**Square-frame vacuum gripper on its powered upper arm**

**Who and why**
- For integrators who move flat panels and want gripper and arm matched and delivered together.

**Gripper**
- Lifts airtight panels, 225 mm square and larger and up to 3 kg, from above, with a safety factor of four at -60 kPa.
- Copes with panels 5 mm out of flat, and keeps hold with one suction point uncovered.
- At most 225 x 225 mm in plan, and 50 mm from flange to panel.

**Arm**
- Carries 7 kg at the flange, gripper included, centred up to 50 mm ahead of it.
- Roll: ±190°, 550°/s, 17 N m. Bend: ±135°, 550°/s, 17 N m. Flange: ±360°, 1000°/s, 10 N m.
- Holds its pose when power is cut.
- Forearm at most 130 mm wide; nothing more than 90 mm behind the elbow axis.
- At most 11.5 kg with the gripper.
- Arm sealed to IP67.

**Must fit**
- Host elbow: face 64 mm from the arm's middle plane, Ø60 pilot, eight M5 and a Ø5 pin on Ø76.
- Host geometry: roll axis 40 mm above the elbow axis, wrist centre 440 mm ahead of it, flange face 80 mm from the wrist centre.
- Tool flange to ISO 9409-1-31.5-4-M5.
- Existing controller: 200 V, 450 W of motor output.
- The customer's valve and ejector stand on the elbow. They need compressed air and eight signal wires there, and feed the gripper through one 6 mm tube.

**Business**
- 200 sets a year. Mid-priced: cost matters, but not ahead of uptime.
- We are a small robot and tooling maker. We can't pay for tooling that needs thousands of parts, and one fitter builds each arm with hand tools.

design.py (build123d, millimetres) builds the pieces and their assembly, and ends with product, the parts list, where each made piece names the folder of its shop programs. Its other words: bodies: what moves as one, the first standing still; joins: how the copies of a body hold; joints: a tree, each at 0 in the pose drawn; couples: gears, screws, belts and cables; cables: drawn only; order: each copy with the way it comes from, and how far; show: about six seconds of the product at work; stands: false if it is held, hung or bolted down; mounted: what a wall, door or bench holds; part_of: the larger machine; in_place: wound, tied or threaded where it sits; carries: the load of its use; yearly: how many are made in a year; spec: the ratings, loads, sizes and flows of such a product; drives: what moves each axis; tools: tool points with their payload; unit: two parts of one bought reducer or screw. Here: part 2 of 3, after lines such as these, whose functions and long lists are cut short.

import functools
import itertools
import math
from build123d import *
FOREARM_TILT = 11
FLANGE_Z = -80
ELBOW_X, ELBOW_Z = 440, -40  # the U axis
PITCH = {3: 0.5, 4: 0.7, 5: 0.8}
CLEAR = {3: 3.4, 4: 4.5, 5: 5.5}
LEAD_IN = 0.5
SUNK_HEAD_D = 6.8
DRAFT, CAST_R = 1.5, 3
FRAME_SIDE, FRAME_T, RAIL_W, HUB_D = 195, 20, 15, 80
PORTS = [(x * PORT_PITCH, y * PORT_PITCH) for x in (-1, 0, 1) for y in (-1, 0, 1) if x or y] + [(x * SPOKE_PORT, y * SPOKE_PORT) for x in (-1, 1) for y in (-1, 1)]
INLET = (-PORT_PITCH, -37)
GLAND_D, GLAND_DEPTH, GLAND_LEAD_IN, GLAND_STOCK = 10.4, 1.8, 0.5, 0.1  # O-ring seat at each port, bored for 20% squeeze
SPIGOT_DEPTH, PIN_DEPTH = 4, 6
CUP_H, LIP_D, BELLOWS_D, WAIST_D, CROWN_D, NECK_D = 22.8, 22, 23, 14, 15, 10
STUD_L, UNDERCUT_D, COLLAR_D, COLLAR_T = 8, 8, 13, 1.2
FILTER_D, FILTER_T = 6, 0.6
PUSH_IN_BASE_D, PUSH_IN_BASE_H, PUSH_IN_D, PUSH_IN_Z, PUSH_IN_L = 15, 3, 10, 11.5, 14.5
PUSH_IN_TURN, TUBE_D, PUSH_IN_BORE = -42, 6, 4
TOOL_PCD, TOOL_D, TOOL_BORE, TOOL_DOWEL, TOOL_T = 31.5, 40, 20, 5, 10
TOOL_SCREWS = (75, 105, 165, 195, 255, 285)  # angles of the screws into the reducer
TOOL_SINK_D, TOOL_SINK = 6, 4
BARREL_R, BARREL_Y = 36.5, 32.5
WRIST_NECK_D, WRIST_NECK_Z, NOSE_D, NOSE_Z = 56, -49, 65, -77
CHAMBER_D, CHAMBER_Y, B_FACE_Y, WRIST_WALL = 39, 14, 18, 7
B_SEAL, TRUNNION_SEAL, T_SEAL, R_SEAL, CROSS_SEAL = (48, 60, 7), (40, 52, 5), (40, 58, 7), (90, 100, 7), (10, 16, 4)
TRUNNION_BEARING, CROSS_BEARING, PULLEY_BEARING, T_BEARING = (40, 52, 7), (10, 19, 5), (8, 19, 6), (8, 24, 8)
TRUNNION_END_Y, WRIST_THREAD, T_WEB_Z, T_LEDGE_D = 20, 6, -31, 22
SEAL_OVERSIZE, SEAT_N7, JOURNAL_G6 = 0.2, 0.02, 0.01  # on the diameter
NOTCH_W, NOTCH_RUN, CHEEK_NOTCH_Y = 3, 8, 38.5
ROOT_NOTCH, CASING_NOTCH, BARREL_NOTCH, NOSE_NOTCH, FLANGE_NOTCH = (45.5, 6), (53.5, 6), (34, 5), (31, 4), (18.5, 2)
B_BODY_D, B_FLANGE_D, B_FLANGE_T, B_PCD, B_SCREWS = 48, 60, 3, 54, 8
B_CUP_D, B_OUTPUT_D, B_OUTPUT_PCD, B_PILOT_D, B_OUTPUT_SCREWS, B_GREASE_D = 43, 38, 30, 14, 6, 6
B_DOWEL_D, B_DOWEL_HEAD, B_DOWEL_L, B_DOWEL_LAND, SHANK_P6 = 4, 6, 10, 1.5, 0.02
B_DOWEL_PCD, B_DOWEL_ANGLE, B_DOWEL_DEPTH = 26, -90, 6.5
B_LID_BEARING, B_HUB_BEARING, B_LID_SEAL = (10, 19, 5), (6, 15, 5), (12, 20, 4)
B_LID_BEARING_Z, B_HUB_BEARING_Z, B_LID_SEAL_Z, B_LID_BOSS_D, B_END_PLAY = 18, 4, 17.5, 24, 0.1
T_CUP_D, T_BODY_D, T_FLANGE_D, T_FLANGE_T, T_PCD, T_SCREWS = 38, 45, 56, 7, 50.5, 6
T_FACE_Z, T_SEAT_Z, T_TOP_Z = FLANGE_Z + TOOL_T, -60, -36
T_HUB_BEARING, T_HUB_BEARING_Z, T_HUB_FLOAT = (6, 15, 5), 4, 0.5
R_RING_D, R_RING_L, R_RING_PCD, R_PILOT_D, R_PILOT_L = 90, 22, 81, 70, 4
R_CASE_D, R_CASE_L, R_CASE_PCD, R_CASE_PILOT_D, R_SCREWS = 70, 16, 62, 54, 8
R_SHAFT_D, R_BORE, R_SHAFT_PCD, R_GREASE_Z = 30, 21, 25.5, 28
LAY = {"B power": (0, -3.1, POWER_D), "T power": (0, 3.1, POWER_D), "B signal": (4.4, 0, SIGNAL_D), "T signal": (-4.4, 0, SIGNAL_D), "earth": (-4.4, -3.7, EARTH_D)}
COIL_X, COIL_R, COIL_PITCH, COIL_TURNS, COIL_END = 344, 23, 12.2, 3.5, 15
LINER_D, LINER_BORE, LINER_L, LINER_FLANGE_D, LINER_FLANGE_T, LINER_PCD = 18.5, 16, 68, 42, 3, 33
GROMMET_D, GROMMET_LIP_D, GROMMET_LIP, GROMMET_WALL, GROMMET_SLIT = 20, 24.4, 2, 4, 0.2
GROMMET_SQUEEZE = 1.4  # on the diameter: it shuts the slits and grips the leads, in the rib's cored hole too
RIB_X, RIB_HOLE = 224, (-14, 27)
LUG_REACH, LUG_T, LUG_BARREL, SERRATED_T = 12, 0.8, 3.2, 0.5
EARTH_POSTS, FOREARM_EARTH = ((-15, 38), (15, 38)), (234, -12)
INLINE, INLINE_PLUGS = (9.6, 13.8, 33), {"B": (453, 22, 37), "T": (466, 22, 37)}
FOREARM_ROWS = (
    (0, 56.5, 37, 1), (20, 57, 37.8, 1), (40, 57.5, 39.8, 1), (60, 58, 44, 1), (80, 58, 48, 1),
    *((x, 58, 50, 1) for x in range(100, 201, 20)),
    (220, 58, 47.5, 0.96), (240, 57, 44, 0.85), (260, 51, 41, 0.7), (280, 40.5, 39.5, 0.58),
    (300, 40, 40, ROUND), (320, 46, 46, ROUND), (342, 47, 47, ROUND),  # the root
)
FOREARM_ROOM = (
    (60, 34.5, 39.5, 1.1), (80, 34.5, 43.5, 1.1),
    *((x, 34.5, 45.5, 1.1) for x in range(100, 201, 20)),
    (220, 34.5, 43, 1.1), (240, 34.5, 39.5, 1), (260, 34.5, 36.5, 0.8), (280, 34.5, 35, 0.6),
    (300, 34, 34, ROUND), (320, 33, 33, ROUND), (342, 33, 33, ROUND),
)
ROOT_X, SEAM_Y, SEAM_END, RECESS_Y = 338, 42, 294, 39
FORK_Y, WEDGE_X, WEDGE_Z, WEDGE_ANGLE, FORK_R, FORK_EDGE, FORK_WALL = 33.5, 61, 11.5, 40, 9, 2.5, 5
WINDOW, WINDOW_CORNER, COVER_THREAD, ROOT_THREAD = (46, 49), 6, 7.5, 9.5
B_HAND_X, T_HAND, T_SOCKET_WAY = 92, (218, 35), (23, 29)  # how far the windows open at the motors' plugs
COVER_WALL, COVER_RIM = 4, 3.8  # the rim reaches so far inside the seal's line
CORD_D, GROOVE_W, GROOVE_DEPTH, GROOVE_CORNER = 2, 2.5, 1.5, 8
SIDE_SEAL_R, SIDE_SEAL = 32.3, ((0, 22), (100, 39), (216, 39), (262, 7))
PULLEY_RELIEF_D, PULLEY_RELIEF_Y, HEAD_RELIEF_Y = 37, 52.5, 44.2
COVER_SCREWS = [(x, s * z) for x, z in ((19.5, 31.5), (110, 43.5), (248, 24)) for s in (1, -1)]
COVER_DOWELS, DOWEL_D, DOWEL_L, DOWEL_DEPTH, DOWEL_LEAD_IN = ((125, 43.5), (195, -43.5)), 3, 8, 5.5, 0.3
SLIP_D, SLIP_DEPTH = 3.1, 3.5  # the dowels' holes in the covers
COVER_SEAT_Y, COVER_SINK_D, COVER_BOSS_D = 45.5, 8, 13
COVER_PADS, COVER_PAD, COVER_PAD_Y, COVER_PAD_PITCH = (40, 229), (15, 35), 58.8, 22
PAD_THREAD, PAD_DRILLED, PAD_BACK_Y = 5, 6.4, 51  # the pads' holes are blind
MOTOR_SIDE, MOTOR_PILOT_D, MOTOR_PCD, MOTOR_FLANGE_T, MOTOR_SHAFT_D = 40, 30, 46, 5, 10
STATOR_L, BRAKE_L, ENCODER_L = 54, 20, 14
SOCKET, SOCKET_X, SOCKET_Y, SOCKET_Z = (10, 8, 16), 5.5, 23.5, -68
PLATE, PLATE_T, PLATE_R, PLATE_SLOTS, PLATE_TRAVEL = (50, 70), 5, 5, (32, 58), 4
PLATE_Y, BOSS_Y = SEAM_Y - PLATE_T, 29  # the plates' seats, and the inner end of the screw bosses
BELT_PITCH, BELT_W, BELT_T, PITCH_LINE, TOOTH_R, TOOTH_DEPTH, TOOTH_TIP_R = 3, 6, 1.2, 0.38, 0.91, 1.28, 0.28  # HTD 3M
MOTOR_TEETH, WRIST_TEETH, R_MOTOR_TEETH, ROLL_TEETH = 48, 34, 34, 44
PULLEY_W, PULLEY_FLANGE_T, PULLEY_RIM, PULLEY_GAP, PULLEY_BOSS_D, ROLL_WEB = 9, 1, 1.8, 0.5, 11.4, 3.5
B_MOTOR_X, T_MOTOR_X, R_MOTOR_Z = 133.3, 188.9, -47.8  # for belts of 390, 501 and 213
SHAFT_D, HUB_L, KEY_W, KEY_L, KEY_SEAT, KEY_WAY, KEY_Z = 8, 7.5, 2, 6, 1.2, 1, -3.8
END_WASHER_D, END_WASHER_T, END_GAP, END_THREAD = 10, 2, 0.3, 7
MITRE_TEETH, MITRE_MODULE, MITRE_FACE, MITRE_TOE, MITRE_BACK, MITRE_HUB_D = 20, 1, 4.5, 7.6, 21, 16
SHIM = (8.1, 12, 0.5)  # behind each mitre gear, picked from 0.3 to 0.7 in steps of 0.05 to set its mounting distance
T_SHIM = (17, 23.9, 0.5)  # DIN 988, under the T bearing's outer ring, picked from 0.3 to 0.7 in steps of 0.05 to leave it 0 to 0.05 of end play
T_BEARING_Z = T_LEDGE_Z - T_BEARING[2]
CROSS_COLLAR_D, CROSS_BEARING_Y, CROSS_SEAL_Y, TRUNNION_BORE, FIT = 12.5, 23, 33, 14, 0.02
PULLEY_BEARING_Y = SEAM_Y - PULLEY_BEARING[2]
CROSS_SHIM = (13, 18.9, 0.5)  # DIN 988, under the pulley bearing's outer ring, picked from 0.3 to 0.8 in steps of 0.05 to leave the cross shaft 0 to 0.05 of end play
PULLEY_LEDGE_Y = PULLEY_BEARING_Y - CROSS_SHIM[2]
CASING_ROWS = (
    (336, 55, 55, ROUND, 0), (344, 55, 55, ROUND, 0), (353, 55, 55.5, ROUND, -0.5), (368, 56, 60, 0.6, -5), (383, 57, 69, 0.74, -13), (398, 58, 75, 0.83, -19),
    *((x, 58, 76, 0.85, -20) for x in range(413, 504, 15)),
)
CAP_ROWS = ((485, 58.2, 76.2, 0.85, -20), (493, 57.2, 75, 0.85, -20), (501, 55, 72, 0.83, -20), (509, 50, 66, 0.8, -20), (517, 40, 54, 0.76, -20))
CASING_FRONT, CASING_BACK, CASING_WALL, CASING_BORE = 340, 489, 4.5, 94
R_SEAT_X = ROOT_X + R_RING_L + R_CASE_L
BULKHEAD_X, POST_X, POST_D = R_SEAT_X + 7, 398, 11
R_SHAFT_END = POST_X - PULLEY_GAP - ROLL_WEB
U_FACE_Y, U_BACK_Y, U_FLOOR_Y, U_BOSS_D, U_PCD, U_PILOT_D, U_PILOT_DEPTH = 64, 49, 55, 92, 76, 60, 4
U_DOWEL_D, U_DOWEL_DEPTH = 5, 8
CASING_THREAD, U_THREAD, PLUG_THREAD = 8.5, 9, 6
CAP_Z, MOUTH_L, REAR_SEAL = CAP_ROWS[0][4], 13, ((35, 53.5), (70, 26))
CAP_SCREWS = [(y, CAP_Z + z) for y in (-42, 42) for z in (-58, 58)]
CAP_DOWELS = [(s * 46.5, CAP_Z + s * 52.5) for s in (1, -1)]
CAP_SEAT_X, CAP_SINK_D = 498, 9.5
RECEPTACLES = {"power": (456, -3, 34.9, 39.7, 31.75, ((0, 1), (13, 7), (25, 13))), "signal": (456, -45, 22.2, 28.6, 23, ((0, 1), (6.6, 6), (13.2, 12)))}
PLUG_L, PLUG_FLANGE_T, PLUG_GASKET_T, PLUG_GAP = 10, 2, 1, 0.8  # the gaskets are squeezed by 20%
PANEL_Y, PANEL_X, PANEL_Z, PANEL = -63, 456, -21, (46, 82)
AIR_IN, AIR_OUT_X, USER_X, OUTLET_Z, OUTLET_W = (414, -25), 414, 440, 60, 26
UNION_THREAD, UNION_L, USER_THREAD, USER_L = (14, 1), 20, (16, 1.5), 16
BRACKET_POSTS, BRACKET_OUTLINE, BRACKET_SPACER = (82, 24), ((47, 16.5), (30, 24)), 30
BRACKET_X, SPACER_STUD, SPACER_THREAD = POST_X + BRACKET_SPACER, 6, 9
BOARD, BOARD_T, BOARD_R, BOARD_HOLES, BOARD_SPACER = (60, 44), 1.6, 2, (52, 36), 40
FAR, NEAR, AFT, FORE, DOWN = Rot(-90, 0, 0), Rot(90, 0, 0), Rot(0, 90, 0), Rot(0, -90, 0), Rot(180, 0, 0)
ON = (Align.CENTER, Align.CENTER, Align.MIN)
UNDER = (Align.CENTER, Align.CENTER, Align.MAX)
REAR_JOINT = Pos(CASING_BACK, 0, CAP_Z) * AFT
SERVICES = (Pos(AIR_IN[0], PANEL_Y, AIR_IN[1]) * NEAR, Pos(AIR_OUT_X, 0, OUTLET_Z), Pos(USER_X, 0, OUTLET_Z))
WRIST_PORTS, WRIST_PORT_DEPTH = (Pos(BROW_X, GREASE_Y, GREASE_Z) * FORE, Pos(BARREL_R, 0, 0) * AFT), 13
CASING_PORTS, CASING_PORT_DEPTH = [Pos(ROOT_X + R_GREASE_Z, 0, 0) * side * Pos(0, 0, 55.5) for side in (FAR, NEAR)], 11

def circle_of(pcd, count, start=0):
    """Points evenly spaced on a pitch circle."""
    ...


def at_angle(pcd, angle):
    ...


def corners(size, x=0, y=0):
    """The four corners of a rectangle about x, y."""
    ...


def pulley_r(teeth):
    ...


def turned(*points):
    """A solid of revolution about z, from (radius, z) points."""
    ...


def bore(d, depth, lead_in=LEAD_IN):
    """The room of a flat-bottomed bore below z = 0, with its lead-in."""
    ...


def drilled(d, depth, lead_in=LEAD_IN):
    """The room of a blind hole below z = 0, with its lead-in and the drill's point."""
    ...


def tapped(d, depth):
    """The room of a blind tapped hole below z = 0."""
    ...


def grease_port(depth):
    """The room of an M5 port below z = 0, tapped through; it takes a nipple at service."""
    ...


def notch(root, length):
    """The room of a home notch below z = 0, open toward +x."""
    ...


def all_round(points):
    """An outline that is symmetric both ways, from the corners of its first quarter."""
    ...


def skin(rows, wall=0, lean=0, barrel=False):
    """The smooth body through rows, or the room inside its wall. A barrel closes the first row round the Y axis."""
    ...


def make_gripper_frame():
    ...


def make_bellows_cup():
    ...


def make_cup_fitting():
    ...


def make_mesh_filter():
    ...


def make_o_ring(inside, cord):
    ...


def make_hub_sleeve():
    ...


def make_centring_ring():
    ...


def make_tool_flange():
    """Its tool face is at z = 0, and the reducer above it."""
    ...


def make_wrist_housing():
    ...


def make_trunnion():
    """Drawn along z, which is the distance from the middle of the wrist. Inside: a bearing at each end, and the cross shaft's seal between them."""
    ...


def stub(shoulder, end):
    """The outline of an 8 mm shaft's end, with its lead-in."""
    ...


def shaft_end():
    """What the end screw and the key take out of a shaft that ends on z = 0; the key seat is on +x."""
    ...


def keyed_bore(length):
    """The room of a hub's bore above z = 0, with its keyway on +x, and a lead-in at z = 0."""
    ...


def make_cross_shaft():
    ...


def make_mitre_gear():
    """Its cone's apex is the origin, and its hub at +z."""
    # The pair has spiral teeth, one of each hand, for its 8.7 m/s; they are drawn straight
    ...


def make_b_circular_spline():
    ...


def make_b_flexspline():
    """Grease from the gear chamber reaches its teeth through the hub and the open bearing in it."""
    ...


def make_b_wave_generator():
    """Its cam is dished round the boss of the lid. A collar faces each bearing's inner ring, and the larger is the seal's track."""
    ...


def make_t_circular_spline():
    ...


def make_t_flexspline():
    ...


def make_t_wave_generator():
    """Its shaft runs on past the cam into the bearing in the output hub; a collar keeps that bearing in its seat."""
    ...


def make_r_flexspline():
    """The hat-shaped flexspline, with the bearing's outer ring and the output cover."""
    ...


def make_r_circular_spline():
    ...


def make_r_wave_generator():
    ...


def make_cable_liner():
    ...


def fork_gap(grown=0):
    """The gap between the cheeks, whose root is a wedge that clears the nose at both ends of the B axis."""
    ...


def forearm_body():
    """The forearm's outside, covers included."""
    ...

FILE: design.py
@functools.cache
def forearm_room():
    """The hollow for the two wrist motors and the harness's coil; the bosses of the screws and the rib that holds the harness are left standing."""
    with BuildPart() as room:
        add(skin(FOREARM_ROOM))
        with BuildSketch(Plane.YZ.offset(RIB_X)):
            Rectangle(100, 100)
            with Locations(RIB_HOLE):
                Circle(GROMMET_D / 2, mode=Mode.SUBTRACT)
        extrude(amount=GROMMET_WALL, mode=Mode.SUBTRACT)
        fillet(room.edges(Select.NEW).filter_by(GeomType.CIRCLE, reverse=True), CAST_R)
        add(fork_gap(FORK_WALL), mode=Mode.SUBTRACT)
        for side, motor_x in ((FAR, B_MOTOR_X), (NEAR, T_MOTOR_X)):
            for d, places in ((COVER_BOSS_D, COVER_SCREWS[2:]), (POST_D, corners(PLATE_SLOTS, motor_x))):
                with Locations(*(side * Pos(*p, BOSS_Y) for p in places)):
                    Cylinder(d / 2, SEAM_Y - BOSS_Y, align=ON, mode=Mode.SUBTRACT)
    return room.part


def motor_windows(reach):
    """Through both sides at each motor. The one at a motor's tail is open round its plugs; the other lets them pass."""
    w, h = WINDOW[0] / 2, WINDOW[1] / 2
    b_window, t_window = (B_HAND_X, B_MOTOR_X + w, -h, h), (T_MOTOR_X - w, T_MOTOR_X + w, -h, h)
    far = [b_window, (T_MOTOR_X - w, T_HAND[0], -h, T_HAND[1])]
    with BuildPart() as windows:
        for way, boxes in ((-1, far), (1, [b_window, t_window])):
            with BuildSketch(Plane.XZ):
                for x0, x1, z0, z1 in boxes:
                    with Locations(((x0 + x1) / 2, (z0 + z1) / 2)):
                        RectangleRounded(x1 - x0, z1 - z0, WINDOW_CORNER)
                with Locations((T_MOTOR_X, T_SOCKET_WAY[1] / 2)):
                    RectangleRounded(*T_SOCKET_WAY, 2)
            extrude(amount=way * reach)
    return windows.part


@functools.cache
def side_seal(grown=0):
    """The area inside a side cover's seal, which runs round the B flange and inside the screws."""
    with BuildSketch() as area:
        Circle(SIDE_SEAL_R)
        Polygon(*((x, -z) for x, z in SIDE_SEAL), *SIDE_SEAL[::-1], align=None)
        fillet(area.vertices(), GROOVE_CORNER)
        if grown:
            offset(amount=grown)
    return area.sketch


def groove(seal):
    """The room of a seal's groove below z = 0."""
    with BuildPart() as room:
        with BuildSketch():
            add(seal(GROOVE_W / 2))
            add(seal(-GROOVE_W / 2), mode=Mode.SUBTRACT)
        extrude(amount=-GROOVE_DEPTH)
    return room.part


def make_gasket(seal):
    """An O-ring as it lies in its groove."""
    line = seal().wire()
    with BuildPart() as ring:
        with BuildSketch(Plane(line @ 0, z_dir=line % 0)):
            Circle(CORD_D / 2)
        sweep(path=line)
    return ring.part


def make_forearm():
    cover_hole, root_hole = tapped(3, COVER_THREAD), tapped(4, ROOT_THREAD)
    with BuildPart() as forearm:
        add(forearm_body())
        with Locations(FAR * Pos(SEAM_END, 0, SEAM_Y), NEAR * Pos(SEAM_END, 0, SEAM_Y)):
            Box(400, 200, 30, align=(Align.MAX, Align.CENTER, Align.MIN), mode=Mode.SUBTRACT)
        add(forearm_room(), mode=Mode.SUBTRACT)
        add(motor_windows(SEAM_Y + 1), mode=Mode.SUBTRACT)
        for side, motor_x in ((FAR, B_MOTOR_X), (NEAR, T_MOTOR_X)):
            with Locations(side * Pos(0, 0, SEAM_Y)):
                Cylinder(B_FLANGE_D / 2 + 0.2, SEAM_Y - RECESS_Y, align=UNDER, mode=Mode.SUBTRACT)
                with Locations(*COVER_SCREWS[:2]):
                    Cylinder(1.5, 10, align=UNDER, mode=Mode.SUBTRACT)
                with Locations(*COVER_SCREWS[2:]):
                    add(cover_hole, mode=Mode.SUBTRACT)
                with Locations(*COVER_DOWELS):
                    add(drilled(DOWEL_D, DOWEL_DEPTH, DOWEL_LEAD_IN), mode=Mode.SUBTRACT)
                add(groove(side_seal), mode=Mode.SUBTRACT)
            with BuildSketch(Plane(side * Pos(motor_x, 0, PLATE_Y))):
                RectangleRounded(PLATE[0] + PLATE_TRAVEL + 1, PLATE[1] + 1, PLATE_R + 0.5)
            extrude(amount=PLATE_T, mode=Mode.SUBTRACT)
            with Locations(side * Pos(0, 0, RECESS_Y)):
                add(bore(B_BODY_D, 8), mode=Mode.SUBTRACT)
                with Locations(*circle_of(B_PCD, B_SCREWS, 22.5)):
                    Cylinder(1.5, 8, align=UNDER, mode=Mode.SUBTRACT)
                with Locations(*corners(PLATE_SLOTS, motor_x)):
                    Cylinder(2, RECESS_Y - BOSS_Y, align=UNDER, mode=Mode.SUBTRACT)
        with Locations(FAR * Pos(*FOREARM_EARTH, SEAM_Y)):
            Cylinder(2, 10, align=UNDER, mode=Mode.SUBTRACT)
        with Locations(Pos(ROOT_X, 0, 0) * AFT):  # seat of the R unit
            Box(120, 120, 10, align=ON, mode=Mode.SUBTRACT)
            add(bore(R_PILOT_D, R_PILOT_L + 1), mode=Mode.SUBTRACT)
            with Locations(*circle_of(R_RING_PCD, R_SCREWS, 22.5)):
                add(root_hole, mode=Mode.SUBTRACT)
            with Locations(Rot(0, 0, 180)):
                add(notch(*ROOT_NOTCH), mode=Mode.SUBTRACT)
        with Locations(Pos(0, CHEEK_NOTCH_Y, -BARREL_NOTCH[0]) * Rot(0, 0, -90)):  # under the far cheek
            add(notch(0, BARREL_NOTCH[1]), mode=Mode.SUBTRACT)
    return forearm.part


@functools.cache
def cover_room():
    """The hollow of a side cover, inside the rim that covers the seal; it is thicker behind the pads."""
    with BuildPart() as room:
        with BuildSketch(Plane.XZ):
            add(side_seal(-COVER_RIM))
        extrude(amount=-COVER_PAD_Y)
        add(skin(FOREARM_ROWS, COVER_WALL, barrel=True), mode=Mode.INTERSECT)
        with BuildSketch(Plane.XZ.offset(-PAD_BACK_Y)):
            with Locations(*((x, 0) for x in COVER_PADS)):
                SlotCenterToCenter(COVER_PAD_PITCH, 8, rotation=90)
        extrude(amount=-5, taper=-15, mode=Mode.SUBTRACT)
    return room.part


@functools.cache
def cover_body(face_y):
    """The outside of the far side cover, from face_y outward, with its two pads."""
    with BuildPart() as cover:
        add(skin(FOREARM_ROWS, barrel=True))
        with BuildSketch(Plane.XZ.offset(-COVER_PAD_Y)):
            with Locations(*((x, 0) for x in COVER_PADS)):
                RectangleRounded(*COVER_PAD, 5)
        extrude(amount=4, taper=-15)
        with Locations(FAR * Pos(SEAM_END, 0, face_y)):
            Box(400, 200, 30, align=(Align.MAX, Align.CENTER, Align.MIN), mode=Mode.INTERSECT)
    return cover.part


def pad_holes():
    return [(x, s * COVER_PAD_PITCH / 2) for x in COVER_PADS for s in (1, -1)]


def make_side_cover():
    with BuildPart() as cover:
        add(cover_body(SEAM_Y))
        add(cover_room(), mode=Mode.SUBTRACT)
        for d, y in ((PULLEY_RELIEF_D, PULLEY_RELIEF_Y), (B_FLANGE_D + 0.4, HEAD_RELIEF_Y)):  # milled clear of the wrist pulley and the screw heads
            with Locations(FAR * Pos(0, 0, y)):
                Cylinder(d / 2, y - SEAM_Y, align=UNDER, mode=Mode.SUBTRACT)
        with Locations(*(FAR * Pos(*p, COVER_SEAT_Y) for p in COVER_SCREWS)):
            Cylinder(COVER_SINK_D / 2, 15, align=ON, mode=Mode.SUBTRACT)
            Cylinder(CLEAR[3] / 2, 5, align=UNDER, mode=Mode.SUBTRACT)
        with Locations(*(FAR * Pos(*p, SEAM_Y) * DOWN for p in COVER_DOWELS)):
            add(drilled(SLIP_D, SLIP_DEPTH, DOWEL_LEAD_IN), mode=Mode.SUBTRACT)
        with Locations(*(FAR * Pos(*p, COVER_PAD_Y) for p in pad_holes())):
            Cylinder(2, PAD_THREAD, align=UNDER, mode=Mode.SUBTRACT)
            Cylinder((4 - PITCH[4]) / 2, PAD_DRILLED, align=UNDER, mode=Mode.SUBTRACT)
    return cover.part


# ================================================================ elbow casing
@functools.cache
def casing_body():
    """With the boss for the U axis, the panel for the connectors and the pad for the outlets, each 2 proud of its finished face."""
    with BuildPart() as body:
        add(skin(CASING_ROWS, lean=DRAFT))
        with BuildSketch(Plane.XZ.offset(-U_FACE_Y - 2)):
            with Locations((ELBOW_X, ELBOW_Z)):
                Circle(U_BOSS_D / 2 - 1)
        extrude(amount=36, taper=-2 * DRAFT)
        fillet(body.edges(Select.NEW), CAST_R)
        with BuildSketch(Plane.XZ.offset(2 - PANEL_Y)):
            with Locations((PANEL_X, PANEL_Z)):
                RectangleRounded(*PANEL, 5)
            with Locations(AIR_IN):
                Circle(OUTLET_W / 2 - 2)
        extrude(amount=-14, taper=-2 * DRAFT)
        fillet(body.edges(Select.NEW), 2)
        with BuildSketch(Plane.XZ):
            with Locations(((AIR_OUT_X + USER_X) / 2, OUTLET_Z - 3)):
                RectangleRounded(USER_X - AIR_OUT_X + OUTLET_W, 10, 1)
        extrude(amount=OUTLET_W / 2, both=True, taper=DRAFT)
    return body.part


def post_places():
    """Where the R motor's plate, the harness bracket and the two earth leads are screwed down, as y and z."""
    return [*corners(PLATE_SLOTS[::-1], 0, R_MOTOR_Z), *corners(BRACKET_POSTS), *EARTH_POSTS]


@functools.cache
def rear_seal(grown=0):
    """The area inside the rear cover's seal, which runs inside the screws."""
    with BuildSketch() as area:
        Polygon(*all_round(REAR_SEAL[::-1]), align=None)
        fillet(area.vertices(), GROOVE_CORNER)
        if grown:
            offset(amount=grown)
    return area.sketch


@functools.cache
def casing_room(stock=0):
    """The hollow behind the bulkhead, narrowed at its mouth by the rim for the seal; stock stands on the faces that are machined."""
    with BuildPart() as room:
        add(skin(CASING_ROWS, CASING_WALL, DRAFT))
        split(bisect_by=Plane.YZ.offset(BULKHEAD_X), keep=Keep.TOP)
        with Locations(Pos(ELBOW_X, U_BACK_Y, ELBOW_Z) * FAR):
            Cylinder(U_PCD / 2 + 6, 10, align=ON, mode=Mode.SUBTRACT)
            fillet(room.edges(Select.NEW), 2)
            Cylinder(U_PILOT_D / 2 - 2, U_FLOOR_Y - U_BACK_Y, align=ON)
        with Locations(*(Pos(BULKHEAD_X, *p) * AFT for p in post_places())):
            Cylinder(POST_D / 2, POST_X - BULKHEAD_X + stock, align=ON, mode=Mode.SUBTRACT)
        with BuildSketch(Plane(REAR_JOINT * Pos(0, 0, -MOUTH_L))):
            Rectangle(200, 200)
            add(rear_seal(-COVER_RIM), mode=Mode.SUBTRACT)
        extrude(amount=30, mode=Mode.SUBTRACT)
    return room.part


def make_elbow_casing():
    m3, m4, m5 = tapped(3, PLUG_THREAD), tapped(4, CASING_THREAD), tapped(5, U_THREAD)
    with BuildPart() as casing:
        add(casing_body())
        with Locations((CASING_FRONT, PANEL_Y, OUTLET_Z)):
            Box(CASING_BACK - CASING_FRONT, U_FACE_Y - PANEL_Y, 200, align=(Align.MIN, Align.MIN, Align.MAX), mode=Mode.INTERSECT)
        add(casing_room(), mode=Mode.SUBTRACT)
        with Locations(Pos(CASING_FRONT, 0, 0) * FORE):
            add(bore(R_SEAL[1], R_SEAL[2]), mode=Mode.SUBTRACT)
            add(bore(CASING_BORE, R_SEAT_X - CASING_FRONT), mode=Mode.SUBTRACT)
            add(notch(*CASING_NOTCH), mode=Mode.SUBTRACT)
        with Locations(*CASING_PORTS):
            add(grease_port(CASING_PORT_DEPTH), mode=Mode.SUBTRACT)
        with Locations(Pos(R_SEAT_X, 0, 0) * FORE):
            add(bore(R_CASE_PILOT_D, BULKHEAD_X - R_SEAT_X), mode=Mode.SUBTRACT)
            with Locations(*circle_of(R_CASE_PCD, R_SCREWS, 22.5)):
                Cylinder(CLEAR[4] / 2, BULKHEAD_X - R_SEAT_X, align=UNDER, mode=Mode.SUBTRACT)
        with Locations(*(Pos(POST_X, *p) * AFT for p in post_places()), *(Pos(CASING_BACK, *p) * AFT for p in CAP_SCREWS)):
            add(m4, mode=Mode.SUBTRACT)
        with Locations(*(Pos(CASING_BACK, *p) * AFT for p in CAP_DOWELS)):
            add(drilled(DOWEL_D, DOWEL_DEPTH, DOWEL_LEAD_IN), mode=Mode.SUBTRACT)
        with Locations(REAR_JOINT):
            add(groove(rear_seal), mode=Mode.SUBTRACT)
        # The face for the U axis reducer: a blind pilot, eight screws and a dowel
        with Locations(Pos(ELBOW_X, U_FACE_Y, ELBOW_Z) * FAR):
            add(bore(U_PILOT_D, U_PILOT_DEPTH), mode=Mode.SUBTRACT)
            with Locations(*circle_of(U_PCD, 8, 22.5)):
                add(m5, mode=Mode.SUBTRACT)
            with Locations(at_angle(U_PCD, 0)):
                add(drilled(U_DOWEL_D, U_DOWEL_DEPTH), mode=Mode.SUBTRACT)
        # The connectors sit on the free side, where a hand reaches them
        for x, z, shell, _, pitch, _ in RECEPTACLES.values():
            with Locations(Pos(x, PANEL_Y, z) * NEAR):
                Cylinder(shell / 2 + 0.2, 14, align=UNDER, mode=Mode.SUBTRACT)
                with Locations(*corners((pitch, pitch))):
                    add(m3, mode=Mode.SUBTRACT)
        for place, (d, _) in zip(SERVICES, (UNION_THREAD, UNION_THREAD, USER_THREAD)):
            with Locations(place):
                Cylinder(d / 2, 12, align=UNDER, mode=Mode.SUBTRACT)
    return casing.part


@functools.cache
def cap_room():
    """The hollow of the rear cover, inside the rim that covers the seal."""
    with BuildPart() as room:
        with BuildSketch(Plane(REAR_JOINT * Pos(0, 0, CAP_ROWS[-1][0] - COVER_WALL - CASING_BACK))):
            add(rear_seal(-COVER_RIM))
        extrude(amount=-40)
        add(skin(CAP_ROWS, COVER_WALL, DRAFT), mode=Mode.INTERSECT)
    return room.part


def make_rear_cover():
    with BuildPart() as cap:
        add(skin(CAP_ROWS, lean=DRAFT))
        split(bisect_by=Plane.YZ.offset(CASING_BACK), keep=Keep.TOP)
        add(cap_room(), mode=Mode.SUBTRACT)
        with Locations(*(Pos(CAP_SEAT_X, *p) * AFT for p in CAP_SCREWS)):
            Cylinder(CAP_SINK_D / 2, 30, align=ON, mode=Mode.SUBTRACT)
            Cylinder(CLEAR[4] / 2, CAP_SEAT_X - CASING_BACK, align=UNDER, mode=Mode.SUBTRACT)
        with Locations(*(Pos(CASING_BACK, *p) * FORE for p in CAP_DOWELS)):
            add(drilled(SLIP_D, SLIP_DEPTH, DOWEL_LEAD_IN), mode=Mode.SUBTRACT)
    return cap.part


def make_harness_bracket():
    """It stands on four spacers behind the R belt, holds the harness on the roll axis, and carries the encoder board."""
    with BuildPart() as bracket:
        with BuildSketch() as plan:
            Polygon(*all_round(BRACKET_OUTLINE), align=None)
            fillet(plan.vertices(), 4)
            Circle(GROMMET_D / 2, mode=Mode.SUBTRACT)
            with Locations(*corners(BRACKET_POSTS)):
                Circle(CLEAR[4] / 2, mode=Mode.SUBTRACT)
            with Locations(*corners(BOARD_HOLES)):
                Circle(1.5, mode=Mode.SUBTRACT)
        extrude(amount=GROMMET_WALL)
    return bracket.part


def make_grommet():
    """A rubber bush that grips the five leads. Each is pushed in through its slit, with its plug on, and the bush is then pressed into its hole."""
    r, rim, lip = (GROMMET_D + GROMMET_SQUEEZE) / 2, GROMMET_LIP_D / 2, GROMMET_LIP
    with BuildPart() as grommet:
        add(turned((0, -lip), (r, -lip), (rim, 0), (r, 0), (r, GROMMET_WALL), (rim, GROMMET_WALL), (rim, GROMMET_WALL + lip), (0, GROMMET_WALL + lip)))
        for x, y, d in LAY.values():
            with Locations(Pos(x, y) * Rot(0, 0, math.degrees(math.atan2(y, x)))):
                Cylinder(d / 2, 20, mode=Mode.SUBTRACT)
                Box(GROMMET_D, GROMMET_SLIT, 20, align=(Align.MIN, Align.CENTER, Align.CENTER), mode=Mode.SUBTRACT)
    return grommet.part


def make_encoder_board():
    with BuildPart() as board:
        with BuildSketch():
            RectangleRounded(*BOARD, BOARD_R)
            with Locations(*corners(BOARD_HOLES)):
                Circle(1.6, mode=Mode.SUBTRACT)
        extrude(amount=BOARD_T)
    return board.part


def plug_flange(kind):
    *_, side, pitch, _ = RECEPTACLES[kind]
    with BuildSketch() as flange:
        RectangleRounded(side, side, 3)
        with Locations(*corners((pitch, pitch))):
            Circle(1.6, mode=Mode.SUBTRACT)
    return flange.sketch


def make_connector(kind):
    """A flanged receptacle: flange on z = 0, keyed mouth above, back shell below."""
    r, rings = RECEPTACLES[kind][2] / 2, RECEPTACLES[kind][-1]
    with BuildPart() as connector:
        extrude(plug_flange(kind), PLUG_FLANGE_T)
        add(turned((0, -PLUG_L), (r - 1, -PLUG_L), (r, 1 - PLUG_L), (r, 16), (r - 1.5, 16), (r - 1.5, 6), (0, 6)))
        with Locations((0, r - 2, 6)):
            Box(2, 2, 10, align=ON)
        with Locations(*((*p, 6) for ring in rings for p in circle_of(*ring))):
            Cylinder(0.8 if kind == "power" else 0.5, 7, align=ON)
    return connector.part


def make_connector_gasket(kind):
    with BuildPart() as gasket:
        extrude(plug_flange(kind), PLUG_GASKET_T)
        Cylinder(RECEPTACLES[kind][2] / 2 + 0.1, PLUG_GASKET_T, align=ON, mode=Mode.SUBTRACT)
    return gasket.part


def hexagon(across, height):
    with BuildPart() as prism:
        with BuildSketch():
            RegularPolygon(across / 2, 6, major_radius=False)
        extrude(amount=height)
    return prism.part


def make_air_union():
    """A push-in socket at each end; its hexagon stands on z = 0."""
    thread, tube, air = UNION_THREAD[0] / 2, TUBE_D / 2, PUSH_IN_BORE / 2
    with BuildPart() as union:
        add([hexagon(17, 5), turned((0, 13), (5.7, 13), (5.7, 0), (thread, 0), (thread, -11.5), (5.7, -12), (5.7, -UNION_L), (0, -UNION_L))])
        add(turned((0, 13), (tube, 13), (tube, 0), (air, 0), (air, -7), (tube, -7), (tube, -UNION_L), (0, -UNION_L)), mode=Mode.SUBTRACT)
    return union.part


def make_user_socket():
    """An M12 socket for the tool's signals; its hexagon stands on z = 0."""
    thread = USER_THREAD[0] / 2
    with BuildPart() as socket:
        add([hexagon(19, 4), turned((0, 12), (4.1, 12), (4.1, 5), (6, 5), (6, 13), (7.2, 13), (7.2, 0), (thread, 0), (thread, -10), (5, -11), (5, -USER_L), (0, -USER_L))])
        with Locations((0, 0, 12), *((*p, 12) for p in circle_of(5.5, 7))):
            Cylinder(0.45, 6, align=UNDER, mode=Mode.SUBTRACT)
    return socket.part


# ================================================================ motors and belts
def motor_holes():
    return circle_of(MOTOR_PCD, 2, 45)


def socket(side, foot_z):
    """A keyed, latched plug in its socket beside the encoder, on a foot. The two stand side by side at the motor's tail."""
    with BuildPart() as plug:
        with Locations((side * SOCKET_X, SOCKET_Y, SOCKET_Z)):
            Box(*SOCKET, align=UNDER)
        with Locations((side * SOCKET_X, SOCKET_Y, foot_z)):
            Box(SOCKET[0] - 2, 9.5, 5, align=(Align.CENTER, Align.MAX, Align.MAX))
    return plug.part


def make_motor_stator():
    with BuildPart() as stator:
        with BuildSketch():
            RectangleRounded(MOTOR_SIDE, MOTOR_SIDE, 3.5)
            with Locations(*motor_holes()):
                Circle(2.15, mode=Mode.SUBTRACT)
        extrude(amount=-MOTOR_FLANGE_T)
        with BuildSketch(Plane.XY.offset(-MOTOR_FLANGE_T)):
            Rectangle(MOTOR_SIDE, MOTOR_SIDE)
            with Locations(*circle_of(MOTOR_PCD + 8, 4, 45)):
                Circle(8, mode=Mode.SUBTRACT)
        extrude(amount=MOTOR_FLANGE_T - STATOR_L)
        Cylinder(MOTOR_PILOT_D / 2, 2.5, align=ON)
        add(turned((0, 3), (MOTOR_SHAFT_D / 2 + 0.05, 3), (MOTOR_SHAFT_D / 2 + 0.05, -7), (10.5, -7), (10.5, 6 - STATOR_L), (4.05, 6 - STATOR_L), (4.05, -STATOR_L), (0, -STATOR_L)), mode=Mode.SUBTRACT)
    return stator.part


def make_motor_rotor():
    r, brake, tail, tip = SHAFT_D / 2, -STATOR_L - BRAKE_L / 2, -STATOR_L - BRAKE_L - 6, PLATE_T + HUB_L - END_GAP
    with BuildPart() as rotor:
        add(turned(*stub(PLATE_T, tip)[::-1], (MOTOR_SHAFT_D / 2, PLATE_T), (MOTOR_SHAFT_D / 2, -7.1), (10.2, -7.1), (10.2, 6.1 - STATOR_L), (r, 6.1 - STATOR_L), (r, brake + 1),
                   (13, brake + 1), (13, brake - 1), (r, brake - 1), (r, tail + 1), (11, tail + 1), (11, tail), (0, tail)))  # shaft, magnets, brake disc, code disc
        with Locations((0, 0, tip)):
            add(shaft_end(), mode=Mode.SUBTRACT)
    return rotor.part


def make_motor_brake():
    middle, end = -STATOR_L - BRAKE_L / 2, -STATOR_L - BRAKE_L
    with BuildPart() as brake:
        add(turned((4.2, -STATOR_L), (17.5, -STATOR_L), (17.5, end), (4.2, end), (4.2, middle - 1.15), (13.5, middle - 1.15), (13.5, middle + 1.15), (4.2, middle + 1.15)))
        add(socket(1, SOCKET_Z))
    return brake.part


def make_motor_encoder():
    start = -STATOR_L - BRAKE_L
    with BuildPart() as encoder:
        add(turned((14, start), (17.5, start), (17.5, start - ENCODER_L + 1), (16.5, start - ENCODER_L), (0, start - ENCODER_L), (0, start - 7), (14, start - 7)))
        add(socket(-1, start - 5))
    return encoder.part


def make_motor_plate():
    with BuildPart() as plate:
        with BuildSketch():
            RectangleRounded(*PLATE, PLATE_R)
            Circle(MOTOR_PILOT_D / 2 + 0.15, mode=Mode.SUBTRACT)
            with Locations(*circle_of(MOTOR_PCD, 4, 45)):
                Circle(2, mode=Mode.SUBTRACT)
            with Locations(*corners(PLATE_SLOTS)):
                SlotCenterToCenter(PLATE_TRAVEL, CLEAR[4], mode=Mode.SUBTRACT)
        extrude(amount=PLATE_T)
    return plate.part


def toothed(teeth):
    """The outline of an HTD 3M pulley: round-bottomed grooves with rounded tips."""
    r = pulley_r(teeth)
    with BuildSketch() as outline:
        Circle(r)
        with PolarLocations(r - TOOTH_DEPTH + 2 * TOOTH_R, teeth, 180 / teeth):
            SlotOverall(4 * TOOTH_R, 2 * TOOTH_R, mode=Mode.SUBTRACT)
        fillet([v for v in outline.vertices() if math.hypot(v.X, v.Y) > r - 0.01], TOOTH_TIP_R)
    return outline.sketch


def pulley(teeth, flanged):
    """A keyed pulley whose boss stands on z = 0; the end washer lies sunk in its outer face. A motor's pulley has both flanges, and the other slides into the belt."""
    top = PULLEY_GAP + PULLEY_W
    with BuildPart() as wheel:
        with BuildSketch(Plane.XY.offset(PULLEY_GAP)):
            add(toothed(teeth))
        extrude(amount=PULLEY_W)
        Cylinder(PULLEY_BOSS_D / 2, PULLEY_GAP, align=ON)
        if flanged:
            with Locations((0, 0, PULLEY_GAP), (0, 0, top - PULLEY_FLANGE_T)):
                Cylinder(pulley_r(teeth) + PULLEY_RIM, PULLEY_FLANGE_T, align=ON)
        add(keyed_bore(HUB_L), mode=Mode.SUBTRACT)
        with Locations((0, 0, HUB_L)):
            Cylinder(END_WASHER_D / 2 + 0.2, top - HUB_L, align=ON, mode=Mode.SUBTRACT)
    return wheel.part


def make_roll_pulley():
    """It is centred on the R unit's hollow shaft, and its web is screwed to the shaft's end at z = 0."""
    with BuildPart() as wheel:
        with BuildSketch(Plane.XY.offset(ROLL_WEB)):
            add(toothed(ROLL_TEETH))
            Circle(R_BORE / 2, mode=Mode.SUBTRACT)
            with Locations(*circle_of(R_SHAFT_PCD, 4, 45)):
                Circle(CLEAR[3] / 2, mode=Mode.SUBTRACT)
        extrude(amount=-PULLEY_W)
        with Locations(Pos(0, 0, ROLL_WEB - PULLEY_W) * DOWN):
            add(bore(R_SHAFT_D + FIT, PULLEY_W - ROLL_WEB), mode=Mode.SUBTRACT)
    return wheel.part

def make_belt(teeth, motor_teeth, distance):
    """A toothed belt, from a pulley at the origin to the motor's on +x."""
    # Its back only, without the teeth
    near, far = pulley_r(teeth), pulley_r(motor_teeth)
    angle = 90 + math.degrees(math.asin((far - near) / distance))
    with BuildPart() as belt:
        with BuildSketch():
            for grown, mode in ((BELT_T, Mode.ADD), (0, Mode.SUBTRACT)):
                (ax, ay), (bx, by) = at_angle(2 * (near + grown), angle), at_angle(2 * (far + grown), angle)
                with BuildLine():
                    ThreePointArc((ax, ay), (-near - grown, 0), (ax, -ay))
                    Line((ax, -ay), (distance + bx, -by))
                    ThreePointArc((distance + bx, -by), (distance + far + grown, 0), (distance + bx, by))
                    Line((distance + bx, by), (ax, ay))
                make_face(mode=mode)
        extrude(amount=BELT_W / 2, both=True)
    return belt.part


# ================================================================ standard parts
def keyed(body, across, top, depth):
    """A screw's body with its hexagon socket."""
    with BuildPart() as screw:
        add(body)
        with BuildSketch(Plane.XY.offset(top)):
            RegularPolygon(across / 2, 6, major_radius=False)
        extrude(amount=-depth, mode=Mode.SUBTRACT)
    return screw.part


def shank(d, length):
    return [(d / 2, 0.12 * d - length), (0.38 * d, -length), (0, -length)]


def make_cap_screw(d, length):
    head, key = {3: (2.75, 2.5), 4: (3.5, 3), 5: (4.25, 4)}[d]
    return keyed(turned((0, d), (head - 0.1 * d, d), (head, 0.9 * d), (head, 0), (d / 2, 0), *shank(d, length)), key, d, 0.55 * d)


def make_sunk_screw(length):
    return keyed(turned((0, 0), (3.36, 0), (1.5, -1.86), *shank(3, length)), 2, 0, 1.3)


def make_button_screw(length):
    return keyed(turned((0, 1.65), (1.2, 1.65), (2.6, 0.65), (2.85, 0.25), (2.85, 0), (1.5, 0), *shank(3, length)), 2, 1.65, 1.05)


def make_set_screw(d, length):
    return keyed(turned((0, 0), (d / 2, 0), *shank(d, length)), d / 2, 0, 0.5 * d)


def make_ring(inside, outside, height):
    return turned((inside / 2, 0), (outside / 2, 0), (outside / 2, height), (inside / 2, height))


def make_end_washer():
    head, hole = SUNK_HEAD_D / 2, CLEAR[3] / 2
    return turned((hole, 0), (END_WASHER_D / 2, 0), (END_WASHER_D / 2, END_WASHER_T), (head, END_WASHER_T), (hole, END_WASHER_T - head + hole))


def make_key():
    """As it lies in the seat of a shaft along z, under a hub whose outer face is z = 0."""
    with BuildPart() as key:
        with BuildSketch(Plane.YZ.offset(SHAFT_D / 2 - KEY_SEAT)):
            with Locations((0, KEY_Z)):
                SlotOverall(KEY_L, KEY_W, rotation=90)
        extrude(amount=KEY_W)
    return key.part


def make_dowel(d, length):
    r, c = d / 2, 0.1 * d
    return turned((0, 0), (r - c, 0), (r, c), (r, length - c), (r - c, length), (0, length))


def make_diamond_pin():
    """Its round shank stands on z = 0. The larger head is its stop; it bears on two lands, at +y and -y, and has room along x."""
    shank_r, head_r, shank_l, land = (B_DOWEL_D + SHANK_P6) / 2, (B_DOWEL_HEAD - JOURNAL_G6) / 2, B_FACE_Y - CHAMBER_Y, B_DOWEL_LAND / 2
    with BuildPart() as pin:
        add(turned((0, shank_l), (head_r, shank_l), (head_r, B_DOWEL_L - 1), (head_r - LEAD_IN, B_DOWEL_L), (0, B_DOWEL_L)))
        with BuildSketch():
            Polygon(*all_round(((head_r - LEAD_IN, 0.2), (land, head_r))), align=None)
        extrude(amount=B_DOWEL_L, mode=Mode.INTERSECT)
        add(turned((0, 0), (shank_r - LEAD_IN, 0), (shank_r, LEAD_IN), (shank_r, shank_l), (0, shank_l)))
    return pin.part


def make_spacer(d, across, length):
    """A hexagon spacer on z = 0, with its stud below and its thread above."""
    with BuildPart() as spacer:
        add([hexagon(across, length), turned((0, 0), (d / 2, 0), *shank(d, SPACER_STUD))])
        with Locations((0, 0, length)):
            Cylinder(d / 2, SPACER_THREAD, align=UNDER, mode=Mode.SUBTRACT)
    return spacer.part


def make_spring_pin(d, length):
    """As it sits in its hole; free, it is 0.4 larger."""
    r = d / 2
    with BuildPart() as pin:
        add(turned((r - 1, 0), (r - 0.3, 0), (r, 1), (r, length - 1), (r - 0.3, length), (r - 1, length)))
        Box(d, 0.3, length, align=(Align.MIN, Align.CENTER, Align.MIN), mode=Mode.SUBTRACT)
    return pin.part


def make_earth_lug():
    """A ring terminal on z = 0; its lead leaves toward +x."""
    with BuildPart() as lug:
        with BuildSketch():
            Circle(4)
            Rectangle(LUG_REACH, 3.2, align=(Align.MIN, Align.CENTER))
            Circle(2.15, mode=Mode.SUBTRACT)
        extrude(amount=LUG_T)
        with Locations(Pos(LUG_REACH, 0, LUG_BARREL / 2 + 0.2) * AFT):
            Cylinder(LUG_BARREL / 2, 5, align=UNDER)
    return lug.part


def make_power_plug():
    """A latched pair of six-pole housings, along z."""
    with BuildPart() as plug:
        Box(*INLINE, align=ON)
        with Locations((INLINE[0] / 2, 0, INLINE[2] / 2)):
            Box(5, 4, 14)
    return plug.part


def bearing_rings(size):
    """Inner ring, and outer ring with balls and seals."""
    inside, outside, width = size
    split_d = inside + 0.32 * (outside - inside)
    return make_ring(inside, split_d, width), make_ring(split_d + 0.1, outside, width)


def make_lip_seal(size):
    """Its back is on z = 0; its rubber shell is oversize for the seat, and its lip presses 0.15 into the shaft."""
    shaft, seat, width = size[0] / 2, (size[1] + SEAL_OVERSIZE) / 2, size[2]
    return turned((shaft + 0.3, 0), (seat, 0), (seat, -width), (seat - 1.2, -width), (seat - 1.2, -1.2), (shaft + 1.8, -1.2), (shaft + 1.8, 0.8 - width), (shaft + 0.6, 0.8 - width),
                  (shaft - 0.15, 1.8 - width), (shaft + 0.6, -1.5))


# ================================================================ places
WRIST = Pos(0, 0, CUP_H + COLLAR_T + FRAME_T - FLANGE_Z)
ARM = WRIST * Rot(0, -FOREARM_TILT, 0)
TOOL = WRIST * Pos(0, 0, FLANGE_Z)
GRIPPER = TOOL * Pos(0, 0, -FRAME_T)
PUSH_IN = TOOL * Pos(*INLET) * Rot(0, 0, PUSH_IN_TURN)
TUBE_SOCKET = PUSH_IN * Pos(0, 0, PUSH_IN_Z) * AFT
T_UNIT = WRIST * Pos(0, 0, T_FACE_Z)
B_SIDE, T_SIDE = ARM * FAR, ARM * NEAR
CROSS = WRIST * NEAR
R_UNIT = ARM * Pos(ROOT_X, 0, 0) * AFT
PLATES = [ARM * Pos(POST_X + PLATE_T, 0, R_MOTOR_Z) * FORE, B_SIDE * Pos(B_MOTOR_X, 0, PLATE_Y), T_SIDE * Pos(T_MOTOR_X, 0, PLATE_Y)]  # R, B, T
MOTORS = [plate * Rot(0, 0, turn) for plate, turn in zip(PLATES, (180, 90, 0))]  # the plugs face the near side, the front and the top
CROSS_SHAFT = CROSS * Rot(0, 0, 180 / MITRE_TEETH)
MOTOR_PULLEYS = [m * Pos(0, 0, PLATE_T) for m in MOTORS]
WRIST_PULLEYS = [side * Pos(0, 0, SEAM_Y) for side in (B_SIDE, CROSS_SHAFT)]
ROLL_PULLEY = ARM * Pos(R_SHAFT_END, 0, 0) * AFT
MITRES = [WRIST * DOWN, CROSS_SHAFT]
HUBS = [*(place * Pos(0, 0, HUB_L) for place in MOTOR_PULLEYS + WRIST_PULLEYS), *(place * Pos(0, 0, MITRE_TOE) * DOWN for place in MITRES)]  # their outer faces
CONNECTORS = {kind: ARM * Pos(x, PANEL_Y - PLUG_GAP, z) * NEAR for kind, (x, z, *_) in RECEPTACLES.items()}
BRACKET = ARM * Pos(BRACKET_X, 0, 0) * AFT * Rot(0, 0, 90)
ENCODER_BOARD = BRACKET * Pos(0, 0, GROMMET_WALL + BOARD_SPACER)
GROMMETS = [ARM * Pos(BRACKET_X + GROMMET_WALL, 0, 0) * FORE * Rot(0, 0, 180), ARM * Pos(RIB_X + GROMMET_WALL, *RIB_HOLE) * FORE * Rot(0, 0, COIL_END)]
INLINES = {axis: ARM * Pos(*p) * NEAR for axis, p in INLINE_PLUGS.items()}
EARTHS = [*(ARM * Pos(POST_X, y, z) * AFT * Rot(0, 0, math.copysign(90, y)) for y, z in EARTH_POSTS), B_SIDE * Pos(*FOREARM_EARTH, SEAM_Y) * Rot(0, 0, 180)]
BELT_Y = SEAM_Y + PULLEY_GAP + PULLEY_W / 2

if __name__ == "__main__":
    cup, fitting, mesh, o_ring = make_bellows_cup(), make_cup_fitting(), make_mesh_filter(), make_o_ring(UNDERCUT_D, 1.5)
    stator, rotor, brake, encoder, plate = make_motor_stator(), make_motor_rotor(), make_motor_brake(), make_motor_encoder(), make_motor_plate()
    motor_pulley, wrist_pulley, mitre, key, end_washer = pulley(MOTOR_TEETH, True), pulley(WRIST_TEETH, False), make_mitre_gear(), make_key(), make_end_washer()
    cover, gasket, grommet, union, sleeve = make_side_cover(), make_gasket(side_seal), make_grommet(), make_air_union(), make_hub_sleeve()
    trunnion_rings, cross_rings, pulley_rings, t_rings = (bearing_rings(size) for size in (TRUNNION_BEARING, CROSS_BEARING, PULLEY_BEARING, T_BEARING))
    lid_rings, hub_rings, t_hub_rings = (bearing_rings(size) for size in (B_LID_BEARING, B_HUB_BEARING, T_HUB_BEARING))
    m3x8, m3x10, m3x12 = (make_cap_screw(3, length) for length in (8, 10, 12))
    m4x8, m4x10, m4x12, m4x14, m4x16, m4x30 = (make_cap_screw(4, length) for length in (8, 10, 12, 14, 16, 30))
    m5x30, sunk, button, grease_plug = make_cap_screw(5, 30), make_sunk_screw(8), make_button_screw(8), make_set_screw(5, 5)
    washer, small_washer, wide_washer, serrated, shim = make_ring(4.3, 9, 0.8), make_ring(4.3, 8, 0.5), make_ring(5.3, 15, 1.2), make_ring(4.3, 8, SERRATED_T), make_ring(*SHIM)
    dowel = make_dowel(DOWEL_D, DOWEL_L)
    bracket_spacer, board_spacer = make_spacer(4, 7, BRACKET_SPACER), make_spacer(3, 5.5, BOARD_SPACER)
    lug, power_plug = make_earth_lug(), make_power_plug()
    slots = [PLATES[0] * Pos(*p) * DOWN for p in corners(PLATE_SLOTS)] + [m * Pos(*p, PLATE_T) for m in PLATES[1:] for p in corners(PLATE_SLOTS)]
    joint_faces = [*(side * Pos(*p, SEAM_Y) for side in (B_SIDE, T_SIDE) for p in COVER_DOWELS), *(ARM * Pos(CASING_BACK, *p) * AFT for p in CAP_DOWELS)]
    b_holes = [WRIST * FAR * Pos(*p, CHAMBER_Y) * DOWN for p in circle_of(B_OUTPUT_PCD, B_OUTPUT_SCREWS)]
    hub_holes = [GRIPPER * Pos(*p) * DOWN for p in circle_of(TOOL_PCD, 4, 45)]
    assembly = Compound(children=[
        ARM * make_elbow_casing(),  # Elbow casing-1
        ARM * REAR_JOINT * Pos(0, 0, -GROOVE_DEPTH / 2) * make_gasket(rear_seal),  # Rear gasket-1
        ARM * make_rear_cover(),  # Rear cover-1
        *[ARM * Pos(CAP_SEAT_X, *p) * AFT * m4x16 for p in CAP_SCREWS],  # Rear cover screw
        *[ARM * Pos(POST_X, *p) * AFT * bracket_spacer for p in corners(BRACKET_POSTS)],  # Bracket spacer
        BRACKET * make_harness_bracket(),  # Harness bracket-1
        *[BRACKET * Pos(*p, GROMMET_WALL) * m4x10 for p in corners(BRACKET_POSTS)],  # Bracket screw
        *[BRACKET * Pos(*p, GROMMET_WALL) * board_spacer for p in corners(BOARD_HOLES)],  # Board spacer
        ENCODER_BOARD * make_encoder_board(),  # Encoder board-1
        *[ENCODER_BOARD * Pos(*p, BOARD_T) * m3x8 for p in corners(BOARD_HOLES)],  # Board screw
        CONNECTORS["power"] * make_connector("power"),  # Harness connector-1
        CONNECTORS["signal"] * make_connector("signal"),  # Signal connector-1
        CONNECTORS["power"] * Pos(0, 0, -PLUG_GAP) * make_connector_gasket("power"),  # Harness connector gasket-1
        CONNECTORS["signal"] * Pos(0, 0, -PLUG_GAP) * make_connector_gasket("signal"),  # Signal connector gasket-1
        *[CONNECTORS[kind] * Pos(*p, PLUG_FLANGE_T) * m3x8 for kind, (*_, pitch, _) in RECEPTACLES.items() for p in corners((pitch, pitch))],  # Connector screw
        *[ARM * place * union for place in SERVICES[:2]],  # Air union
        ARM * SERVICES[2] * make_user_socket(),  # User socket-1
        ARM * Pos(CASING_FRONT, 0, 0) * FORE * make_lip_seal(R_SEAL),  # R seal-1
        R_UNIT * make_r_circular_spline(),  # R circular spline-1
        R_UNIT * make_r_flexspline(),  # R flexspline-1
        R_UNIT * make_r_wave_generator(),  # R wave generator-1
        *[R_UNIT * Pos(*p, BULKHEAD_X - ROOT_X) * m4x14 for p in circle_of(R_CASE_PCD, R_SCREWS, 22.5)],  # R case screw
        *[R_UNIT * Pos(*p, R_RING_L) * m4x30 for p in circle_of(R_RING_PCD, R_SCREWS, 22.5)],  # R output screw
        R_UNIT * Pos(0, 0, -R_PILOT_L) * make_cable_liner(),  # Cable liner-1
        *[R_UNIT * Pos(*p, -R_PILOT_L - LINER_FLANGE_T) * DOWN * m3x8 for p in circle_of(LINER_PCD, 3)],  # Liner screw
        ROLL_PULLEY * make_roll_pulley(),  # Roll pulley-1
        *[ROLL_PULLEY * Pos(*p, ROLL_WEB) * m3x8 for p in circle_of(R_SHAFT_PCD, 4, 45)],  # Roll pulley screw
        ARM * Pos(POST_X - PULLEY_GAP - PULLEY_W / 2, 0, 0) * AFT * make_belt(ROLL_TEETH, R_MOTOR_TEETH, -R_MOTOR_Z),  # R belt-1
        *[m * stator for m in MOTORS],  # Motor stator
        *[m * rotor for m in MOTORS],  # Motor rotor
        *[m * brake for m in MOTORS],  # Motor brake
        *[m * encoder for m in MOTORS],  # Motor encoder
        *[m * plate for m in PLATES],  # Motor plate
        *[m * Pos(*p, -MOTOR_FLANGE_T) * DOWN * m4x10 for m in MOTORS for p in motor_holes()],  # Motor screw
        *[place * washer for place in slots],  # Plate washer
        *[place * Pos(0, 0, 0.8) * m4x12 for place in slots],  # Plate screw
        *[place * grommet for place in GROMMETS],  # Cable grommet
        *[place * serrated for place in EARTHS],  # Earth washer
        *[place * Pos(0, 0, SERRATED_T) * lug for place in EARTHS],  # Earth lug
        *[place * Pos(0, 0, SERRATED_T + LUG_T) * m4x8 for place in EARTHS],  # Earth screw
        *[place * power_plug for place in INLINES.values()],  # Power plug
        MOTOR_PULLEYS[0] * pulley(R_MOTOR_TEETH, True),  # R motor pulley-1
        *[place * motor_pulley for place in MOTOR_PULLEYS[1:]],  # Motor pulley
        *[place * wrist_pulley for place in WRIST_PULLEYS],  # Wrist pulley
        *[place * key for place in HUBS],  # Shaft key
        *[place * end_washer for place in HUBS],  # End washer
        *[place * Pos(0, 0, END_WASHER_T) * sunk for place in HUBS],  # End screw
        ARM * make_forearm(),  # Forearm-1
        *[side * Pos(0, 0, SEAM_Y - GROOVE_DEPTH / 2) * gasket for side in (B_SIDE, T_SIDE)],  # Side gasket
        *[ARM * turn * cover for turn in (Rot(0, 0, 0), DOWN)],  # Side cover
        *[side * Pos(*p, COVER_SEAT_Y) * m3x10 for side in (B_SIDE, T_SIDE) for p in COVER_SCREWS],  # Cover screw
        *[place * Pos(0, 0, LEAD_IN - DOWEL_DEPTH) * dowel for place in joint_faces],  # Cover dowel
        B_SIDE * Pos(0, 0, BELT_Y) * make_belt(WRIST_TEETH, MOTOR_TEETH, B_MOTOR_X),  # B belt-1
        T_SIDE * Pos(0, 0, BELT_Y) * make_belt(WRIST_TEETH, MOTOR_TEETH, T_MOTOR_X),  # T belt-1
        B_SIDE * Pos(0, 0, B_FACE_Y) * make_b_circular_spline(),  # B circular spline-1
        WRIST * FAR * Pos(0, 0, B_FACE_Y) * make_b_flexspline(),  # B flexspline-1
        B_SIDE * Pos(0, 0, B_FACE_Y) * make_b_wave_generator(),  # B wave generator-1
        B_SIDE * Pos(0, 0, B_FACE_Y + B_LID_BEARING_Z) * lid_rings[0],  # B lid bearing inner-1
        B_SIDE * Pos(0, 0, B_FACE_Y + B_LID_BEARING_Z) * lid_rings[1],  # B lid bearing outer-1
        B_SIDE * Pos(0, 0, B_FACE_Y + B_LID_SEAL_Z) * make_lip_seal(B_LID_SEAL),  # B lid seal-1
        B_SIDE * Pos(0, 0, B_FACE_Y + B_HUB_BEARING_Z) * hub_rings[0],  # B hub bearing inner-1
        B_SIDE * Pos(0, 0, B_FACE_Y + B_HUB_BEARING_Z) * hub_rings[1],  # B hub bearing outer-1
        *[side * Pos(*p, RECESS_Y + B_FLANGE_T) * button for side in (B_SIDE, T_SIDE) for p in circle_of(B_PCD, B_SCREWS, 22.5)],  # Cheek screw
        *[place * small_washer for place in b_holes],  # B output washer
        *[place * Pos(0, 0, 0.5) * m4x10 for place in b_holes],  # B output screw
        WRIST * FAR * Rot(0, 0, B_DOWEL_ANGLE) * Pos(B_DOWEL_PCD / 2, 0, CHAMBER_Y) * make_diamond_pin(),  # B dowel-1
        WRIST * make_wrist_housing(),  # Wrist housing-1
        *[body * place * Pos(0, 0, -0.5) * grease_plug for body, ports in ((WRIST, WRIST_PORTS), (ARM, CASING_PORTS)) for place in ports],  # Grease plug
        WRIST * FAR * Pos(0, 0, BARREL_Y) * make_lip_seal(B_SEAL),  # B seal-1
        CROSS * Pos(0, 0, BARREL_Y) * make_lip_seal(TRUNNION_SEAL),  # Trunnion seal-1
        CROSS * Pos(0, 0, TRUNNION_END_Y) * trunnion_rings[0],  # Trunnion bearing inner-1
        CROSS * Pos(0, 0, TRUNNION_END_Y) * trunnion_rings[1],  # Trunnion bearing outer-1
        T_SIDE * make_trunnion(),  # Trunnion-1
        CROSS_SHAFT * make_cross_shaft(),  # Cross shaft-1
        CROSS * Pos(0, 0, CROSS_BEARING_Y) * cross_rings[0],  # Cross bearing inner-1
        CROSS * Pos(0, 0, CROSS_BEARING_Y) * cross_rings[1],  # Cross bearing outer-1
        CROSS * Pos(0, 0, CROSS_SEAL_Y) * make_lip_seal(CROSS_SEAL),  # Cross seal-1
        CROSS * Pos(0, 0, PULLEY_LEDGE_Y) * make_ring(*CROSS_SHIM),  # Cross shim-1
        CROSS * Pos(0, 0, PULLEY_BEARING_Y) * pulley_rings[0],  # Pulley bearing inner-1
        CROSS * Pos(0, 0, PULLEY_BEARING_Y) * pulley_rings[1],  # Pulley bearing outer-1
        *[place * mitre for place in MITRES],  # Mitre gear
        *[place * Pos(0, 0, MITRE_BACK) * shim for place in MITRES],  # Mitre shim
        WRIST * Pos(0, 0, T_BEARING_Z) * t_rings[0],  # T bearing inner-1
        WRIST * Pos(0, 0, T_BEARING_Z) * t_rings[1],  # T bearing outer-1
        WRIST * Pos(0, 0, T_BEARING_Z - T_SHIM[2]) * make_ring(*T_SHIM),  # T shim-1
        T_UNIT * make_t_circular_spline(),  # T circular spline-1
        T_UNIT * make_t_flexspline(),  # T flexspline-1
        T_UNIT * make_t_wave_generator(),  # T wave generator-1
        T_UNIT * Pos(0, 0, T_HUB_BEARING_Z) * t_hub_rings[0],  # T hub bearing inner-1
        T_UNIT * Pos(0, 0, T_HUB_BEARING_Z) * t_hub_rings[1],  # T hub bearing outer-1
        *[WRIST * Pos(*p, T_SEAT_Z - T_FLANGE_T) * DOWN * m3x12 for p in circle_of(T_PCD, T_SCREWS)],  # T case screw
        TOOL * make_tool_flange(),  # Tool flange-1
        *[TOOL * Pos(*at_angle(TOOL_PCD, a), TOOL_SINK) * DOWN * m3x12 for a in TOOL_SCREWS],  # Flange screw
        WRIST * Pos(0, 0, NOSE_Z) * DOWN * make_lip_seal(T_SEAL),  # T seal-1
        TOOL * Pos(*at_angle(TOOL_PCD, 0), -PIN_DEPTH) * make_spring_pin(TOOL_DOWEL, 2 * PIN_DEPTH),  # Spring pin-1
        TOOL * Pos(0, 0, -SPIGOT_DEPTH) * make_centring_ring(),  # Centring ring-1
        GRIPPER * make_gripper_frame(),  # Gripper frame-1
        *[GRIPPER * Pos(*p) * sleeve for p in circle_of(TOOL_PCD, 4, 45)],  # Hub sleeve
        *[place * wide_washer for place in hub_holes],  # Hub washer
        *[place * Pos(0, 0, 1.2) * m5x30 for place in hub_holes],  # Hub screw
        *[GRIPPER * Pos(*p) * fitting for p in PORTS],  # Cup fitting
        *[GRIPPER * Pos(*p, STUD_L - FILTER_T) * mesh for p in PORTS],  # Mesh filter
        *[GRIPPER * Pos(*p, GLAND_DEPTH / 2) * o_ring for p in PORTS],  # Port O-ring
        *[GRIPPER * Pos(*p, -COLLAR_T - CUP_H) * cup for p in PORTS],  # Bellows cup
        PUSH_IN * Pos(0, 0, -GLAND_DEPTH / 2) * o_ring,  # Port O-ring-13
